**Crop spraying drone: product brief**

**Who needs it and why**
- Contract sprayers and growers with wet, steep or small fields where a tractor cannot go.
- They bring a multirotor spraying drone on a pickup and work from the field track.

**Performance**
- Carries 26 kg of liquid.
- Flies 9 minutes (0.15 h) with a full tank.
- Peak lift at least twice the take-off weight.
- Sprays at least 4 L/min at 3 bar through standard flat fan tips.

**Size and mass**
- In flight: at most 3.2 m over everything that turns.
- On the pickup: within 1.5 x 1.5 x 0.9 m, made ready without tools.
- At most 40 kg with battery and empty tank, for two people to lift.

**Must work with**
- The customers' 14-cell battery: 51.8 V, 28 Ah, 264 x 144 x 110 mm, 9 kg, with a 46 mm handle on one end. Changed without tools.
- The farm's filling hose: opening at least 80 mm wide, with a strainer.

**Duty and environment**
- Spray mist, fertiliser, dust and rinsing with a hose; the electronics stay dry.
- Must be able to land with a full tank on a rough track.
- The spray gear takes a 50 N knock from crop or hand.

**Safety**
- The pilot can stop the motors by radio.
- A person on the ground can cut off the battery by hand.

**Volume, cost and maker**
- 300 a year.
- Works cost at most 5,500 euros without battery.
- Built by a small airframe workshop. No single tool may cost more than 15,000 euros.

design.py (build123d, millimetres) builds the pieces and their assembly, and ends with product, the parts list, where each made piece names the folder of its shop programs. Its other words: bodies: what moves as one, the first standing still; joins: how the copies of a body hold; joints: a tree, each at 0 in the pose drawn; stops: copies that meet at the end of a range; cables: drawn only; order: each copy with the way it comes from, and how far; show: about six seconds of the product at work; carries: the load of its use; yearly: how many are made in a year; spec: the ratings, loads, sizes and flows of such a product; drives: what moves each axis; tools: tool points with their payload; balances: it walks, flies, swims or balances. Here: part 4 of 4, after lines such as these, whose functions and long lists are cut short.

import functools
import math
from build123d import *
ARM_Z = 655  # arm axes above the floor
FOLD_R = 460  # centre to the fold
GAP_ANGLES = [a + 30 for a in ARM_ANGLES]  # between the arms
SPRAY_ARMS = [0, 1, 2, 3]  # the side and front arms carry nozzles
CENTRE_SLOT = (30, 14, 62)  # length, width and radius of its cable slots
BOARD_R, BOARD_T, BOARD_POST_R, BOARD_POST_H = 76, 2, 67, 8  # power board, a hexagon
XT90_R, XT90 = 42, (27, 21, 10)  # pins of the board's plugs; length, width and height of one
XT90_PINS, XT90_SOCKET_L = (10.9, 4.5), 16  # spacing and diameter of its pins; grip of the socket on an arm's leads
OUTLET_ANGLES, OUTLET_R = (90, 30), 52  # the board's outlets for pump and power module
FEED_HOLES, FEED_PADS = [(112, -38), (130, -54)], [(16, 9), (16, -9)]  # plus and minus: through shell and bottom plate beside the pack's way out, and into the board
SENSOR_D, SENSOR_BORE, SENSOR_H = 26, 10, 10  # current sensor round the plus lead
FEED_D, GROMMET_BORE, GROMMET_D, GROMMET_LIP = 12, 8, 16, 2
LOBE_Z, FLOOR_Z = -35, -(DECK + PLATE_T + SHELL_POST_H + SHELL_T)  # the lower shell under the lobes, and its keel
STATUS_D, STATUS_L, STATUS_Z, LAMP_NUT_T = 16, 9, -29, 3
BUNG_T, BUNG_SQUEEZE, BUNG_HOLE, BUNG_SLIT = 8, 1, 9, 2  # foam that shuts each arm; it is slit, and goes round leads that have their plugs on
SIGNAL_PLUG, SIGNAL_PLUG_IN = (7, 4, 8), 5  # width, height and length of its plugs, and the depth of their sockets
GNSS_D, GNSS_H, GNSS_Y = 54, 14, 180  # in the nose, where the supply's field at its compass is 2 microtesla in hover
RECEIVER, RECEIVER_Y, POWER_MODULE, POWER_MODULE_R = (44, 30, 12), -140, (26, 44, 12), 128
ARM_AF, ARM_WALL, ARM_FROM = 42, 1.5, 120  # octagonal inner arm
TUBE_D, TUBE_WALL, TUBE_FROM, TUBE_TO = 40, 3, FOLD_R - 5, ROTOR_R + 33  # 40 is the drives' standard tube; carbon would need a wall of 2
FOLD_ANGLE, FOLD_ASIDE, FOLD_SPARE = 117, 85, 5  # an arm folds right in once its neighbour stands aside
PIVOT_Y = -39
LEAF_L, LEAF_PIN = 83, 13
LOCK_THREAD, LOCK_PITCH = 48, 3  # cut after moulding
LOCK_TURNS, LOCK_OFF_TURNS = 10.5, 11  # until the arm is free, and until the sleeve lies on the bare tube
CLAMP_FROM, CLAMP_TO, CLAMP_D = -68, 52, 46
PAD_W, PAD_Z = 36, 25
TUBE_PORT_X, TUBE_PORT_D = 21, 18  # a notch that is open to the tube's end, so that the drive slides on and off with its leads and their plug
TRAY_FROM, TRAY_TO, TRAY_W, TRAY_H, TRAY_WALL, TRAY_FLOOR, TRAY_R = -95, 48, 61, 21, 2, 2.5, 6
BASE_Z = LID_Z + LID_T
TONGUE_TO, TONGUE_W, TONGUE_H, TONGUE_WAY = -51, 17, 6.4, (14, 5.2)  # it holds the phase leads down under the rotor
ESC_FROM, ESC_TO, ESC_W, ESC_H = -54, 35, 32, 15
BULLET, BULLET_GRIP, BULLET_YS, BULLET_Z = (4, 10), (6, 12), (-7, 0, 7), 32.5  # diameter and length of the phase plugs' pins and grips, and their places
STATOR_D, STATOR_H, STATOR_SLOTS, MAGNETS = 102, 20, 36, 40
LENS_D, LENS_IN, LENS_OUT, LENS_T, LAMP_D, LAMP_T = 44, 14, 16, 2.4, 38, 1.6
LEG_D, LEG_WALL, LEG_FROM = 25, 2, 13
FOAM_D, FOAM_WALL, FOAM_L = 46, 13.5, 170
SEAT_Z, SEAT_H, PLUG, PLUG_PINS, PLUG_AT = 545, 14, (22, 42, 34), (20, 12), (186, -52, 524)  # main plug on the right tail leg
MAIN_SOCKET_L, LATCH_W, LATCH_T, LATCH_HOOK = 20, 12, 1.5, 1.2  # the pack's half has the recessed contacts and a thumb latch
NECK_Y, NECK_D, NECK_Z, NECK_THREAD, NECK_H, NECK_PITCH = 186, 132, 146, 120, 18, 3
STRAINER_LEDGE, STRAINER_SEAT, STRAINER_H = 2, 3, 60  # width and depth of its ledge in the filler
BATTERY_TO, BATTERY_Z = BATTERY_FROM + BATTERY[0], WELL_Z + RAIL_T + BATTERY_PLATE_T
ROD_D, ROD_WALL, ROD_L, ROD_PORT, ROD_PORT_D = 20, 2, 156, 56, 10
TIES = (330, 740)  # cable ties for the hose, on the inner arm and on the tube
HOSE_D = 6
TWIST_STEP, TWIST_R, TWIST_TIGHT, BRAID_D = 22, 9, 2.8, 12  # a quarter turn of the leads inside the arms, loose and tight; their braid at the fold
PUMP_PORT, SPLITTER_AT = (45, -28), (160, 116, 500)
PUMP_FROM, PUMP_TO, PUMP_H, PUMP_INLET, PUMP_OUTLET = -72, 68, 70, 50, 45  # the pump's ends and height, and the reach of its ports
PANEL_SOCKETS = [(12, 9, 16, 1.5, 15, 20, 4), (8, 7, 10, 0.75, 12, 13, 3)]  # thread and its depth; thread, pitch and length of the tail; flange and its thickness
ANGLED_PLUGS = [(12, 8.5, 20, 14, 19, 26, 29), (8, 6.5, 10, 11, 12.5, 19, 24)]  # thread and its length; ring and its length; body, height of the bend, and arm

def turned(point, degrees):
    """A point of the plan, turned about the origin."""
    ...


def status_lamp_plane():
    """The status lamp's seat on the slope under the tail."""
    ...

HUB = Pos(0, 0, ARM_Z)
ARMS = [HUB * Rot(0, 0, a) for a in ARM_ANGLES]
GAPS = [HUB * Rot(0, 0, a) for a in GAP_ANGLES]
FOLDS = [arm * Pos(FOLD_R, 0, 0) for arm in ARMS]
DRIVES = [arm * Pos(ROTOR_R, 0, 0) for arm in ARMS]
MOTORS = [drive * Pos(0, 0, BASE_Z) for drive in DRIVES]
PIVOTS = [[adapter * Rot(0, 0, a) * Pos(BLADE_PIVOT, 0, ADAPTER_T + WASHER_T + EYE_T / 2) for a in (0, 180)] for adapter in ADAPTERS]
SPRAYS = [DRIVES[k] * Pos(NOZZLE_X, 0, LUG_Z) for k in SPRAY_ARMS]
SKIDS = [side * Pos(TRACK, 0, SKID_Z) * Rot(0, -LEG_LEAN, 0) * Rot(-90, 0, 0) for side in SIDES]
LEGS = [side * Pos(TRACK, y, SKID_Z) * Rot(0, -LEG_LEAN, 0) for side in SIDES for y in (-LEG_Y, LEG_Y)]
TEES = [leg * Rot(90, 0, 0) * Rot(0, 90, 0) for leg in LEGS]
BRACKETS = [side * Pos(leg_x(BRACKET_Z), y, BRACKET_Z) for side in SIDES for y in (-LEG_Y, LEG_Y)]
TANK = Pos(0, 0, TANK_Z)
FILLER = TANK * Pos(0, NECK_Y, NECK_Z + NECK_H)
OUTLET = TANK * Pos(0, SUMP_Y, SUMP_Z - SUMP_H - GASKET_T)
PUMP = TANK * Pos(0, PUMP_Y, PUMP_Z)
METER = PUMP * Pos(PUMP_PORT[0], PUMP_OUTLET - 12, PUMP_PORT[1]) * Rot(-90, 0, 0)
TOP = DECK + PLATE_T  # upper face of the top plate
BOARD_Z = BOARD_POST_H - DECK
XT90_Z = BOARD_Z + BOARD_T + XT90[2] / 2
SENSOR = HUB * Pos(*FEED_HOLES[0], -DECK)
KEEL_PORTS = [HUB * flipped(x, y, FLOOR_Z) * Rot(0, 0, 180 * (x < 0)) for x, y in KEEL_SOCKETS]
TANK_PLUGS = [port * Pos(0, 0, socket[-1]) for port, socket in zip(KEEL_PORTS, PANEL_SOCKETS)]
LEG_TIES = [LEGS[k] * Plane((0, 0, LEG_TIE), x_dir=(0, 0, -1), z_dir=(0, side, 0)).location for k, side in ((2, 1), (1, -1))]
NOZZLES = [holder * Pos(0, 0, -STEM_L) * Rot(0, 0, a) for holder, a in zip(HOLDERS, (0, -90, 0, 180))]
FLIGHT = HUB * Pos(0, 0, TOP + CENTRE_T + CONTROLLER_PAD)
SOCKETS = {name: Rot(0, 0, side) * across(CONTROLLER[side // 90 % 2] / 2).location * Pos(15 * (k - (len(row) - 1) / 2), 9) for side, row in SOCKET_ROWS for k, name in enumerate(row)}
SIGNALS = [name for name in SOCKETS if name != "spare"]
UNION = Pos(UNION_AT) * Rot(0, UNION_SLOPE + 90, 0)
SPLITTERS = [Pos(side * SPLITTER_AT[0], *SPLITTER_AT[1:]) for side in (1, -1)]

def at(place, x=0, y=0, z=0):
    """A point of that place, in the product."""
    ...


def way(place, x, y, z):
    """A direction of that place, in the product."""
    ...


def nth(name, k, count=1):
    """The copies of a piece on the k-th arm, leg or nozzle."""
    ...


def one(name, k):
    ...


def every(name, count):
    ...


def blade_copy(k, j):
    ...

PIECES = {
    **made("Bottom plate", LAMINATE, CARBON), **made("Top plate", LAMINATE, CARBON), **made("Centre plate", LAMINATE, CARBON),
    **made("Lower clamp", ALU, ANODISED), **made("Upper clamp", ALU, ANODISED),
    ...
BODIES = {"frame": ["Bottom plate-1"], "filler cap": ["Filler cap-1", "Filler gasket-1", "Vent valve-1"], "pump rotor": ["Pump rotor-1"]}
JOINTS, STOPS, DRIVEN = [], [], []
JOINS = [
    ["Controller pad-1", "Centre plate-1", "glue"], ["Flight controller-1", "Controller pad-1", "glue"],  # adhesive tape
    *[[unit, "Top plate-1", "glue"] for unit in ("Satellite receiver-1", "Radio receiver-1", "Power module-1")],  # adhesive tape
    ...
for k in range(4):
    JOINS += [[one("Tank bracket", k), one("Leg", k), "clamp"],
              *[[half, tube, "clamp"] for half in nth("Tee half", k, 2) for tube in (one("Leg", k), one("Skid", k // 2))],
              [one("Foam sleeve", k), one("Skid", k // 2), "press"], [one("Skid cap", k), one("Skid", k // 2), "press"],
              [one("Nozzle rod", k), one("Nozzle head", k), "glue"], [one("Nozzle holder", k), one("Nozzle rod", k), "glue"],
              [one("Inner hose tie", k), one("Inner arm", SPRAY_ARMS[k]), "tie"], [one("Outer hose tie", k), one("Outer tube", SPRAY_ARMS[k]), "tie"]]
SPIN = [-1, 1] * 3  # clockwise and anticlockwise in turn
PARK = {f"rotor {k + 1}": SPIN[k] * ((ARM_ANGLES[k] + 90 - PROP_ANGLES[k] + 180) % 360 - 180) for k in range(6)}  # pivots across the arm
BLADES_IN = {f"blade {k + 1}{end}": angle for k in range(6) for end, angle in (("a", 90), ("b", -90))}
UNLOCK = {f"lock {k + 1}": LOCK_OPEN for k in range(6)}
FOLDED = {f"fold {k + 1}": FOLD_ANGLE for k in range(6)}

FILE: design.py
for k in range(6):
    n, before = k + 1, (k - 1) % 6 + 1
    spray = [one(name, k) for name in ("Outer hose tie", "Hose union", "Nozzle head", "Nozzle rod", "Nozzle holder", "Nozzle nut", "Nozzle body", "Nozzle cap")] + nth("Nozzle screw", k, 2)
    BODIES[f"arm {n}"] = [copy for name, count in (
        ("Outer tube", 1), ("Hinge leaf", 1), ("Leaf insert", 1), ("Leaf screw", 1), ("Tube clamp", 1), ("Tube clamp screw", 3), ("Key screw", 2), ("Lamp lens", 1), ("Lamp board", 1),
        ("Lens screw", 2), ("Controller tray", 1), ("Tray screw", 4), ("Motor controller", 1), ("Phase plug", 3), ("Controller lid", 1), ("Lead hood", 1), ("Hood screw", 2),
        ("Motor base", 1), ("Motor screw", 4), ("Bearing outer ring", 2), ("Preload spring", 1), ("Stator", 1)) for copy in nth(name, k, count)] + spray * (k in SPRAY_ARMS)
    BODIES[f"sleeve {n}"] = [one("Lock sleeve", k), one("Sleeve ring", k)]
    BODIES[f"rotor {n}"] = [copy for name, count in (
        ("Motor bell", 1), ("Magnet ring", 1), ("Motor shaft", 1), ("Bearing inner ring", 2), ("Bearing spacer", 1), ("Shaft washer", 1), ("Shaft screw", 1),
        ("Propeller adapter", 1), ("Propeller plate", 1), ("Propeller screw", 4), ("Blade bush", 2), ("Blade washer", 4), ("Blade shim", 2), ("Wave washer", 2), ("Bolt washer", 2), ("Blade bolt", 2)) for copy in nth(name, k, count)]
    JOINS += [
        [one("Arm collar", k), one("Inner arm", k), "press"], [one("Arm bung", k), one("Inner arm", k), "press"],
        [one("Arm plug", k), "Power board-1", "solder"], [one("Arm socket", k), one("Arm plug", k), "press"],
        *[[insert, one("Hinge root", k), "press"] for insert in nth("Root insert", k, 4)], [one("Leaf insert", k), one("Hinge leaf", k), "press"],  # knurled and melted in
        [one("Hinge root", k), one("Inner arm", k), "glue"], [one("Hinge leaf", k), one("Outer tube", k), "glue"],
        [one("Tube clamp", k), one("Outer tube", k), "clamp"], [one("Lamp board", k), one("Lamp lens", k), "glue"], [one("Motor controller", k), one("Controller tray", k), "glue"],
        *[[plug, one("Motor controller", k), "press"] for plug in nth("Phase plug", k, 3)],
        [one("Stator", k), one("Motor base", k), "glue"], [one("Magnet ring", k), one("Motor bell", k), "press"],
        *[[pin, one("Propeller adapter", k), "press"] for pin in nth("Blade bush", k, 2)],
        [nth("Bearing outer ring", k, 2)[0], one("Motor base", k), "press"], *[[ring, one("Motor shaft", k), "press"] for ring in nth("Bearing inner ring", k, 2)]]
    JOINTS += [
        {"name": f"fold {n}", "type": "hinge", "on": "frame", "moves": f"arm {n}", "at": at(FOLDS[k], 0, PIVOT_Y), "axis": [0, 0, -1], "range": [0, FOLD_ANGLE],
         "after": {**PARK, **BLADES_IN, **UNLOCK, f"fold {before}": FOLD_ASIDE}, "holds_by": [one("Lock sleeve", k), one("Hinge root", k)]},  # when folded, by the neighbour's clip
        {"name": f"lock {n}", "type": "screw", "on": f"arm {n}", "moves": f"sleeve {n}", "at": at(FOLDS[k], LEAF_L), "axis": way(FOLDS[k], 1, 0, 0),
         "pitch": LOCK_PITCH, "range": [0, 360 * LOCK_OFF_TURNS], "comes_out": True, "holds_by": [one("Sleeve ring", k), one("Outer tube", k)]},
        {"name": f"rotor {n}", "type": "hinge", "on": f"arm {n}", "moves": f"rotor {n}", "at": at(MOTORS[k]), "axis": [0, 0, SPIN[k]]}]
    STOPS += [{"joint": f"fold {n}", "at": 0, "between": [one("Hinge leaf", k), one("Hinge root", k)]},
              {"joint": f"fold {n}", "at": FOLD_ANGLE, "between": [one("Outer tube", k), one("Transport clip", before - 1)]}]
    DRIVEN.append({"joint": f"rotor {n}", "by": [one("Stator", k), one("Magnet ring", k)], "rated": 5, "peak": 10, "speed": 3700 * 6, "brake": False})
    for j, end in enumerate("ab"):
        BODIES[f"blade {n}{end}"] = [blade_copy(k, j)]
        JOINTS.append({"name": f"blade {n}{end}", "type": "hinge", "on": f"rotor {n}", "moves": f"blade {n}{end}", "at": at(PIVOTS[k][j]), "axis": [0, 0, 1],
                       "range": [-90, 90], "holds_by": [nth("Blade washer", 2 * k + j, 2)[1], blade_copy(k, j)]})
        STOPS += [{"joint": f"blade {n}{end}", "at": angle, "between": [blade_copy(k, j), one("Propeller adapter", k)]} for angle in (-90, 90)]
JOINTS += [
    {"name": "pump", "type": "hinge", "on": "frame", "moves": "pump rotor", "at": at(PUMP, 0, 0, PUMP_PORT[1] + 2), "axis": [1, 0, 0]},
    {"name": "filler cap", "type": "screw", "on": "frame", "moves": "filler cap", "at": at(FILLER), "axis": [0, 0, 1], "pitch": NECK_PITCH, "range": [0, 360 * NECK_H / NECK_PITCH], "comes_out": True}]
DRIVEN.append({"joint": "pump", "by": ["Pump-1", "Pump rotor-1"], "rated": 0.15, "peak": 0.3, "speed": 3000 * 6, "brake": False})


def cable(d, finish, *stops):
    """stops: body, place, point and direction."""
    return {"d": d, "finish": finish, "through": [[body, at(place, *point), way(place, *along)] for body, place, point, along in stops]}


def leads(d, aside, *stops):
    """A red and a black lead, which lie side by side in that direction."""
    return [cable(d, colour, *[(body, Pos(Vector(aside) * side * 0.55 * d) * place, point, along) for body, place, point, along in stops])
            for side, colour in ((1, "red rubber"), (-1, "black rubber"))]


def twisted(k, phase):
    """A lead's way through an arm. The three are twisted, which cancels their field; the loose turns hold 100 mm more than the straight, and the fold takes 80."""
    def turns(body, start, count, first):
        stops = []
        for i in range(count + 1):
            r = TWIST_TIGHT if i in (0, count) else (TWIST_R + TWIST_TIGHT) / 2 if i in (1, count - 1) else TWIST_R
            y, z = turned((r, 0), phase + 90 * (first + i))
            lean = math.pi / 2 / TWIST_STEP * (0 < i < count)
            stops.append((body, ARMS[k], (start + TWIST_STEP * i, y, z), (1, -z * lean, y * lean)))
        return stops
    return turns("frame", ARM_FROM + BUNG_T, 13, 0) + turns(f"arm {k + 1}", FOLD_R + 50, 19, 13)


def plugged(name):
    """Where a lead leaves its plug in the flight controller."""
    return ("frame", FLIGHT * SOCKETS[name], (0, 0, SIGNAL_PLUG[2] - SIGNAL_PLUG_IN), Z)


# Supply rails
#   Pack: battery, 51.8 V, 162 A in hover with a full tank and 510 A for seconds; two 21 mm2 leads end in the main socket, whose live contacts are recessed. The main plug
#     isolates it, and leads on to the power board. The pack's own board protects it; a main fuse would drop the aircraft, so there is none.
#     A Hall sensor round the plus lead lets the flight controller limit the current, count the charge and correct its compass.
#   Arms: power board, 51.8 V, 27 A each in hover, 85 A peak; an XT90 socket and two 6 mm2 leads through the arm, in a braid at the fold, to each motor controller.
#     A drive is unplugged at the board and drawn off its tube with its leads. On every keyed connector the bevelled side is minus.
#   Motors: three 4 mm2 phase leads with bullet plugs in the controller under each motor. They have no brake and no encoder. Lamps: 12 V, 0.1 A from the same controller.
#   Pump: power board, 51.8 V, 1.2 A behind a 3.15 A fuse; its own controller takes pulses from the flight controller. Both end at the M12 socket in the keel,
#     from which one cable of four cores runs to the pump. The board's two fuses break 1500 A DC; a short draws 800 A.
#   Logic: power module, 5 V, 3 A, fed from the board behind a 2 A fuse; flight controller, satellite and radio receivers, current sensor, status lamp,
#     and the flowmeter through the M8 socket in the keel.
#   Black, grey and white cables are sheathed and have two cores or more, unless a red lead runs beside them
#   Stop: the radio disarms the drives; each controller stops when its signal lead falls silent.
WORLD, X, Y, Z = Location(), (1, 0, 0), (0, 1, 0), (0, 0, 1)
BACK, REAR, DROP = (-1, 0, 0), (0, -1, 0), (0, 0, -1)
ESC_Z = PAD_Z + TRAY_FLOOR
FEED_ARCH, FEED_BEND = 12, 25  # the main leads pass over the arm's plug, and bend at three diameters
CABLES = []
PACK_LEAD_Y, PACK_LEAD_Z = -56, (78, 94)  # they leave the pack's free end beside a strap
for hole, (u, v), side, z, colour in zip(FEED_HOLES, FEED_PADS, (1, -1), PACK_LEAD_Z, ("red rubber", "black rubber")):
    px, py, pz = PLUG_AT[0], PLUG_AT[1] + side * PLUG_PINS[0] / 2, PLUG_AT[2]
    top, entry, inward = Vector(px, py, pz + PLUG[2]), Vector(*hole, ARM_Z + LOBE_Z - GROMMET_LIP), (Vector(u, v) - Vector(hole)).normalized()
    CABLES += [cable(8, colour, ("frame", TANK, (BATTERY_TO, PACK_LEAD_Y, BATTERY_Z + z), X), ("frame", WORLD, (px, py, pz - MAIN_SOCKET_L), Z)),
               cable(8, colour, ("frame", WORLD, top, Z), ("frame", WORLD, (top + entry) / 2, Vector(hole) - Vector(px, py)), ("frame", WORLD, entry, Z), ("frame", HUB, (*hole, FEED_ARCH - FEED_BEND), Z),
                     ("frame", HUB, Vector(*hole, FEED_ARCH) + inward * FEED_BEND, inward), ("frame", HUB, Vector(u, v, FEED_ARCH) - inward * FEED_BEND, inward),
                     ("frame", HUB, (u, v, FEED_ARCH - FEED_BEND), DROP), ("frame", HUB, (u, v, BOARD_Z + BOARD_T), DROP))]
for k in range(6):
    arm = f"arm {k + 1}"
    for side, phase, colour in ((-1, 180, "red rubber"), (1, 0, "black rubber")):
        y = side * TWIST_TIGHT
        CABLES.append(cable(5, colour, ("frame", ARMS[k], (XT90_R - 2 + XT90[0] + XT90_SOCKET_L, side * XT90_PINS[0] / 2, XT90_Z), X), ("frame", ARMS[k], (ARM_FROM, y, 0), X), *twisted(k, phase),
                            (arm, DRIVES[k], (0, y, -4), X), (arm, DRIVES[k], (TUBE_PORT_X, y, 17), Z), (arm, DRIVES[k], (TUBE_PORT_X, y, ESC_Z), Z)))
    CABLES.append(cable(2.5, "white rubber", plugged(arm), ("frame", ARMS[k], (CENTRE_SLOT[2], 0, TOP), (1, 0, -2)), ("frame", ARMS[k], (ARM_FROM - 20, 0, 8), (1, 0, -0.3)),
                        ("frame", ARMS[k], (ARM_FROM, 0, TWIST_TIGHT), X), *twisted(k, 90),
                        (arm, DRIVES[k], (2, 0, 4), X), (arm, DRIVES[k], (TUBE_PORT_X - 5, 0, 18), Z), (arm, DRIVES[k], (TUBE_PORT_X - 5, 0, ESC_Z), Z)))
    CABLES.append(cable(BRAID_D, "black fabric", ("frame", FOLDS[k], (-46, 0, 0), X), (arm, FOLDS[k], (50, 0, 0), X)))
    CABLES += leads(1.5, way(ARMS[k], *Y), (arm, DRIVES[k], (27, 0, ESC_Z), DROP), (arm, DRIVES[k], (27, 0, 14), DROP), (arm, DRIVES[k], (CLAMP_TO - LENS_IN - LAMP_T, 0, 0), X))
    for plug, y, colour in zip(BULLET_YS, (-4.5, 0, 4.5), ("blue rubber", "yellow rubber", "orange rubber")):
        low = BASE_Z + TONGUE_WAY[1] / 2
        CABLES.append(cable(3.8, colour, (arm, DRIVES[k], (ESC_FROM - BULLET_GRIP[1], plug, BULLET_Z), BACK), (arm, DRIVES[k], (-77.5, (plug + y) / 2, 30), BACK), (arm, DRIVES[k], (-89, y, 41), Z),
                            (arm, DRIVES[k], (-77.5, y, BASE_Z + 5), X), (arm, DRIVES[k], (-66, y, low), X), (arm, DRIVES[k], (3.5 - STATOR_D / 2, y, low), X)))
for k in SPRAY_ARMS:
    arm, side = f"arm {k + 1}", k // 2
    outlet = 6.5 * (1 if k in (0, 2) else -1)
    under = lambda size: -size / 2 - HOSE_D / 2 - 0.7
    CABLES.append(cable(HOSE_D, "#dfe3e6 plastic", ("frame", SPLITTERS[side], (outlet, 0, 30), Z), ("frame", SPLITTERS[side], (outlet, 0, 46), Z),
                        *[("frame", ARMS[k], (205, (40 if k == 0 else -40), -62), (0.6, -1 if k == 0 else 1, 0.3))] * (k in (0, 3)),
                        ("frame", ARMS[k], (TIES[0] - 40, 0, -30), (1, 0, 0.15)), ("frame", ARMS[k], (TIES[0], 0, under(ARM_AF)), X), ("frame", FOLDS[k], (-50, -8, -40), (1, 0, -0.2)),
                        (arm, FOLDS[k], (110, -8, -52), X), (arm, ARMS[k], (TIES[1], 0, under(TUBE_D)), X), (arm, DRIVES[k], (-110, 0, -36), (1, 0, -0.3)),
                        (arm, SPRAYS[k] * UNION, (0, 0, -14), Z), (arm, SPRAYS[k] * UNION, (0, 0, 14), Z), (arm, SPRAYS[k], (-ROD_D / 2 + 1, 0, -ROD_PORT), (1, 0, -0.8)),
                        (arm, SPRAYS[k], (0, 0, -ROD_PORT - 26), DROP), (arm, NOZZLES[k], (0, 0, 4), DROP)))
for side, splitter in zip((1, -1), SPLITTERS):
    CABLES.append(cable(8, "#dfe3e6 plastic", ("frame", METER, (side * 12, 0, 62), (side, 0, 0)), ("frame", METER, (side * 30, 0, 62), (side, 0, 0)),
                        ("frame", TANK, (side * 150, 200, -70), (side * 0.3, -0.3, 1)), ("frame", TANK, (side * 172, 150, 50), (0, -0.4, 1)), ("frame", splitter, (0, 0, -10), Z), ("frame", splitter, (0, 0, 12), Z)))


def to_keel(k, aside=0):
    """Through the bottom plate to the solder cups of a socket in the keel."""
    return [("frame", KEEL_PORTS[k], (aside, 0, -z), Z) for z in (32, PANEL_SOCKETS[k][4])]


def from_plug(k):
    """From that socket's plug down a front leg, and under the tank."""
    side, (_, reach, _, _, _, bend, arm), beside = 2 * k - 1, ANGLED_PLUGS[k], -(LEG_D + HOSE_D) / 2
    return [("frame", TANK_PLUGS[k], (arm, 0, bend - reach), X), *[("frame", LEG_TIES[k], (x, 0, beside), X) for x in (-60, 0, 40)],
            ("frame", TANK, (side * 204, 138, 25), (0, 0.4, -1)), ("frame", TANK, (side * 140, 160, -80), (-side, 0, -0.9))]


CABLES += [
    cable(10, "#dfe3e6 plastic", ("frame", OUTLET, (0, 12, -24.5), Y), ("frame", OUTLET, (0, 36, -24.5), Y), *[("frame", PUMP, (PUMP_PORT[0], y - PUMP_INLET, PUMP_PORT[1]), Y) for y in (-8, 17)]),
    # pump's supply and pulses, and flowmeter
    cable(4, "black rubber", ("frame", GAPS[1], (OUTLET_R, 0, BOARD_Z + BOARD_T), Z), ("frame", HUB, (-14, 74, BOARD_Z + 28), (-0.8, 1, 0)), *to_keel(0, -1.5)),
    cable(2, "white rubber", plugged("pump"), ("frame", HUB, (-52, 34, TOP + 14), (0.3, 1, 0)), ("frame", HUB, (-37, 56, TOP), (0.5, 0.6, -1)), ("frame", HUB, (-40, 84, 14), (-0.1, 1, -0.3)), *to_keel(0, 2)),
    cable(3, "black rubber", plugged("flow"), ("frame", HUB, (24, 47.5, TOP), (0.2, 0.6, -1)), ("frame", HUB, (30, 80, 14), (0.3, 1, -0.2)), *to_keel(1)),
    cable(5, "black rubber", *from_plug(0), ("frame", PUMP, (PUMP_FROM, 0, -26), X)), cable(4, "black rubber", *from_plug(1), ("frame", METER, (16, 0, 24), BACK)),
    # flight electronics
    *leads(2, turned((0, 1), GAP_ANGLES[0]), ("frame", GAPS[0], (OUTLET_R, 0, BOARD_Z + BOARD_T), Z), ("frame", HUB, (35, 54, TOP), (0, 0.2, 1)), ("frame", HUB, (70, 62, TOP + 12), X), ("frame", GAPS[0], (POWER_MODULE_R - POWER_MODULE[0] / 2, 12, TOP + 7), X)),
    *leads(1.5, Z, plugged("power"), ("frame", GAPS[0], (POWER_MODULE_R - POWER_MODULE[0] / 2, -12, TOP + 7), X)),
    cable(2, "grey rubber", plugged("current"), ("frame", HUB, (66, -5, TOP), (0.5, 0, -1)), ("frame", HUB, (78, -6, 12), (0.3, -0.2, -1)), ("frame", SENSOR, (-SENSOR_D / 2, 0, SENSOR_H / 2), X)),
    cable(3, "grey rubber", plugged("satellite"), ("frame", HUB, (0, GNSS_Y - GNSS_D / 2, TOP + 7), Y)),
    cable(3, "grey rubber", plugged("radio"), ("frame", HUB, (0, RECEIVER_Y + RECEIVER[1] / 2, TOP + 7), REAR)),
    *leads(1.5, X, plugged("status"), ("frame", HUB, (6, -110, TOP + 19), REAR), ("frame", HUB, (4, -160, TOP + 19), REAR), ("frame", HUB, (0, -196, 14), DROP),
          ("frame", HUB * status_lamp_plane().location, (0, 0, -STATUS_L), Z)),
]


def put(copies, direction=None, travel=30, **more):
    copies = [copies] if isinstance(copies, str) else copies
    return {"put": copies, **({"from": list(direction), "travel": travel} if direction else {}), **more}


def group(name, *steps):
    return {"group": name, "steps": list(steps)}


def arm_steps(k):
    """One arm from its root to its motor, built aside. The tube is bonded in the shut hinge: its end centres in the root's cone, and the sleeve is drawn up while the glue cures."""
    n, out, left, right = k + 1, way(ARMS[k], *X), way(ARMS[k], *Y), way(ARMS[k], *REAR)
    inward, rings = way(ARMS[k], *BACK), list(zip(nth("Bearing outer ring", k, 2), nth("Bearing inner ring", k, 2)))
    return [
        group(f"leaf {n}", put(one("Hinge leaf", k)), put(one("Leaf insert", k), right, 30), put(one("Fold bush", k), Z, 40)),
        group(f"root {n}", put(one("Hinge root", k)), put(nth("Root insert", k, 4)[:2], right, 8), put(nth("Root insert", k, 4)[2:], left, 8)),
        group(f"lamp {n}", put(one("Lamp lens", k)), put(one("Lamp board", k), inward, 10)),
        group(f"bell {n}", put(one("Motor bell", k)), put(one("Magnet ring", k), DROP, 10)),
        group(f"motor {n}", put(one("Motor base", k)), put(list(rings[0]), DROP, 15), put(one("Bearing spacer", k), Z, 25), put(one("Preload spring", k), Z, 15), put(list(rings[1]), Z, 15), put(one("Motor shaft", k), DROP, 45),
              put(one("Stator", k), Z, 45), put(f"@bell {n}", Z, 40), put(one("Shaft washer", k), Z, 10), put(one("Shaft screw", k), Z, 20)),
        group(f"sleeve {n}", put(one("Lock sleeve", k)), put(one("Sleeve ring", k), out, 10)),
        group(f"arm {n}", put(one("Inner arm", k)), put(one("Arm collar", k), inward, 90), put(one("Arm bung", k), inward, 12), put(f"@root {n}", out, 55), put(nth("Root screw", k, 2), right, 12),
              put(one("Transport clip", k), left, 20), put(nth("Clip screw", k, 2), left, 18), put(f"@leaf {n}", out, 70),
              put(one("Fold bolt", k), Z, 55), put(one("Fold nut", k), DROP, 15), put(one("Outer tube", k), out, 95), put(one("Leaf screw", k), right, 30), put(f"@sleeve {n}", out, 540),
              put(one("Tube clamp", k), out, 110), put(nth("Key screw", k, 2)[0], left, 10), put(nth("Key screw", k, 2)[1], right, 10), put(nth("Tube clamp screw", k, 3), left, 25),
              put(f"@lamp {n}", out, 20), put(nth("Lens screw", k, 2)[0], left, 8), put(nth("Lens screw", k, 2)[1], right, 8),
              put(one("Controller tray", k), Z, 20), put(nth("Tray screw", k, 4), Z, 30), put(one("Motor controller", k), Z, 25), put(nth("Phase plug", k, 3), path=[[12 * v for v in inward], [0, 0, 20]]),
              put(one("Controller lid", k), Z, 10), put(f"@motor {n}", Z, 10), put(nth("Motor screw", k, 4), DROP, 70), put(one("Lead hood", k), inward, 50), put(nth("Hood screw", k, 2), Z, 25)),
        put(f"@arm {n}", Z, 60)]


def propeller_steps(k):
    washers = nth("Blade washer", k, 4)
    return [group(f"adapter {k + 1}", put(one("Propeller adapter", k)), put(nth("Blade bush", k, 2), DROP, 30)), put(f"@adapter {k + 1}", Z, 10), put(washers[0::2], Z, 20), put([blade_copy(k, 0), blade_copy(k, 1)], Z, 30),
            put(washers[1::2], Z, 10), put(nth("Blade shim", k, 2), Z, 10), put(nth("Wave washer", k, 2), Z, 10), put(one("Propeller plate", k), Z, 10), put(nth("Bolt washer", k, 2), Z, 10),
            put(nth("Blade bolt", k, 2), Z, 16), put(nth("Propeller screw", k, 4), Z, 40)]


def leg_steps(k):
    down, fore, aft = way(LEGS[k], *DROP), way(LEGS[k], *Y), way(LEGS[k], *REAR)
    seat = [put("Plug seat-1", down, 570), put("Seat screw-1", REAR, 16), put(["Main plug-1", "Main socket-1"], DROP, 30)] * (k == 0)
    return [put(one("Leg", k), down, 45), put(nth("Leg screw", k, 2)[0], fore, 12), put(nth("Leg screw", k, 2)[1], aft, 12), *seat,
            put(one("Tank bracket", k), down, 380), put(one("Bracket key screw", k), aft, 10), put(one("Bracket screw", k), way(BRACKETS[k], *X), 20)]


def skid_steps(side):
    steps = [put(one("Skid", side), DROP, 20)]
    for k in (2 * side, 2 * side + 1):
        out, inward = way(TEES[k], *Z), way(TEES[k], *DROP)
        steps += [put(nth("Tee half", k, 2)[0], out, 25), put(nth("Tee half", k, 2)[1], inward, 25), put(nth("Tee bolt", k, 2), out, 40), put(nth("Tee nut", k, 2), inward, 10),
                  put(nth("Tee screw", k, 2)[0], out, 20), put(nth("Tee screw", k, 2)[1], inward, 20)]
    for k, end in ((2 * side, way(SKIDS[side], *Z)), (2 * side + 1, way(SKIDS[side], *DROP))):
        steps += [put(one("Foam sleeve", k), end, FOAM_L + 5), put(one("Skid cap", k), end, 20)]
    return steps


def nozzle_steps(k):
    n = k + 1
    return [group(f"rod {n}", put(one("Nozzle rod", k)), put(one("Nozzle head", k), Z, 25), put(one("Nozzle holder", k), DROP, 20)), put(f"@rod {n}", DROP, 20), put(nth("Nozzle screw", k, 2), DROP, 14),
            group(f"nozzle {n}", put([one("Nozzle body", k), one("Nozzle cap", k)]), put(one("Nozzle nut", k), Z, 16)), put(f"@nozzle {n}", DROP, 20), put(one("Hose union", k), DROP, 30),
            put([one("Inner hose tie", k), one("Outer hose tie", k)], in_place="tied")]


ORDER = [
    put("Bottom plate-1"), put(every("Lower clamp", 6), Z), put(every("Bottom screw", 24), DROP, 16), put(every("Spacer post", 6), Z), put(every("Post screw", 6), DROP, 14),
    put(every("Board post", 6), Z, 10), put(every("Shell post", 6), DROP, 12), put(every("Rim post", 6), DROP, 12),
    group("board", put("Power board-1"), *[put([one("Arm plug", k), one("Arm socket", k)], Z, 15) for k in range(6)]), put("@board", Z, 60), put(every("Board screw", 6), Z, 10), put("Current sensor-1", Z, 15),
    group("shell", put("Lower shell-1"), put("Status lamp-1", way(status_lamp_plane().location, *Z), 15), put("Lamp nut-1", way(status_lamp_plane().location, *DROP), 9),
          put(["Tank socket-1", "Meter socket-1"], DROP, 20), put(["Tank socket nut-1", "Meter socket nut-1"], Z, 20),
          put(every("Grommet", 2), DROP, 8), put(every("Side seal", 4) + every("End seal", 2) + every("Leg seal", 4), Z, 10)),
    put("@shell", DROP, 60), put(every("Shell screw", 6), DROP, 12), put(every("Rim screw", 6), DROP, 12),
    *[put(one("Leg socket", k), way(LEGS[k], *DROP), 40) for k in range(4)], put(every("Socket screw", 12), Z, 60),
    *[step for k in range(6) for step in arm_steps(k)],
    put(every("Upper clamp", 6), Z), put("Top plate-1", Z), put(every("Root clamp screw", 24), Z, 45), put(every("Keeper screw", 6), Z, 14), put(every("Canopy post", 6), Z, 10),
    *[step for k in range(4) for step in leg_steps(k)], *skid_steps(0), *skid_steps(1),
    group("outlet", put("Outlet cap-1"), put("Outlet gasket-1", Z, 20), put("Outlet elbow-1", DROP, 12)),
    group("tank", put("Tank-1"), put("Filler spigot-1", Z, 10), put("Sump spigot-1", DROP, 10), put(every("Pump insert", 4), DROP, 12), put(["Pump-1", "Pump rotor-1"], DROP, 30), put(every("Pump screw", 4), DROP, 50),
          put("Flowmeter-1", Y, 20), put("Hose tee-1", Y, 20), put("@outlet", DROP, 25),
          put(every("Well insert", 8), Z, 12), put(every("Battery rail", 2) + ["Battery stop-1"], Z, 110), put("Battery plate-1", Z, 110), put(every("Well washer", 8), Z, 110), put(every("Well screw", 8), Z, 110)),
    put("@tank", DROP, 480), put(every("Tank sleeve", 4), DROP, 40), put(every("Tank washer", 4), DROP, 20), put(every("Tank bolt", 4), DROP, 65),
    put(every("Strap anchor", 2), path=[[0, 0, 12], [0, -50, 0]]), put(every("Tank nut", 4), Z, 12), put("Tank strap-1", in_place="tied"),
    put("Battery-1", X, 380), put(every("Battery strap", 2), in_place="tied"),
    put("Strainer-1", Z, STRAINER_H + 5), group("cap", put("Filler cap-1"), put("Filler gasket-1", DROP, 25), put("Vent valve-1", Z, 15)), put("@cap", Z, 25),

    put(["Tank plug-1", "Meter plug-1"], DROP, 15), put(every("Leg tie", 2), in_place="tied"), put(every("Hose splitter", 2), Y, 30), *[step for k in range(4) for step in nozzle_steps(k)],
    put("Centre plate-1", Z, 20), put(every("Centre plate screw", 6), Z, 14), put("Controller pad-1", Z, 10), put("Flight controller-1", Z, 20),
    *[put(one("Signal plug", k), way(SOCKETS[name], *Z), 8) for k, name in enumerate(SIGNALS)],
    put(["Satellite receiver-1", "Radio receiver-1", "Power module-1"], Z, 20), put("Canopy-1", Z, 70), put(every("Canopy screw", 6), Z, 12),
    *[step for k in range(6) for step in propeller_steps(k)],
]

THRUST = 225  # one rotor at its peak; the six lift more than twice the full aircraft
product = {
    "name": "Six-rotor crop spraying drone",
    "yearly": 300,
    "balances": True,
    "pieces": PIECES,
    "bodies": BODIES,
    "joins": JOINS,
    "joints": JOINTS,
    "stops": STOPS,
    "drives": DRIVEN,
    "tools": [{"on": "Tank-1", "at": at(TANK), "payload_kg": 26}],
    "carries": [{"on": ["Tank-1"], "newtons": 26 * 9.81}],
    "cables": CABLES,
    "order": ORDER,
    "show": [
        {"move": {**{name: angle + 1440 for name, angle in PARK.items()}, "pump": 1800}, "light": True, "seconds": 3.5, "steady": True},
        {"move": {**BLADES_IN, **UNLOCK}, "seconds": 1},
        {"move": FOLDED, "seconds": 1.8}],
    "spec": {
        "grams": 31000,
        "volts": 51.8, "watts": 8500, "run_hours": 0.15,
        "loads": [{"on": one("Controller tray", 0), "newtons": THRUST, "way": [0, 0, 1], "at": at(MOTORS[0])}],
        "flows": [{"of": "water", "bar": 0.05, "in": at(FILLER, z=-NECK_H / 2), "out": at(OUTLET, 0, 20, -24.5), "bore": 6}],  # as far as the pump's hose; pump, hoses and nozzles carry 4.7 L/min at 3 bar
    },
}
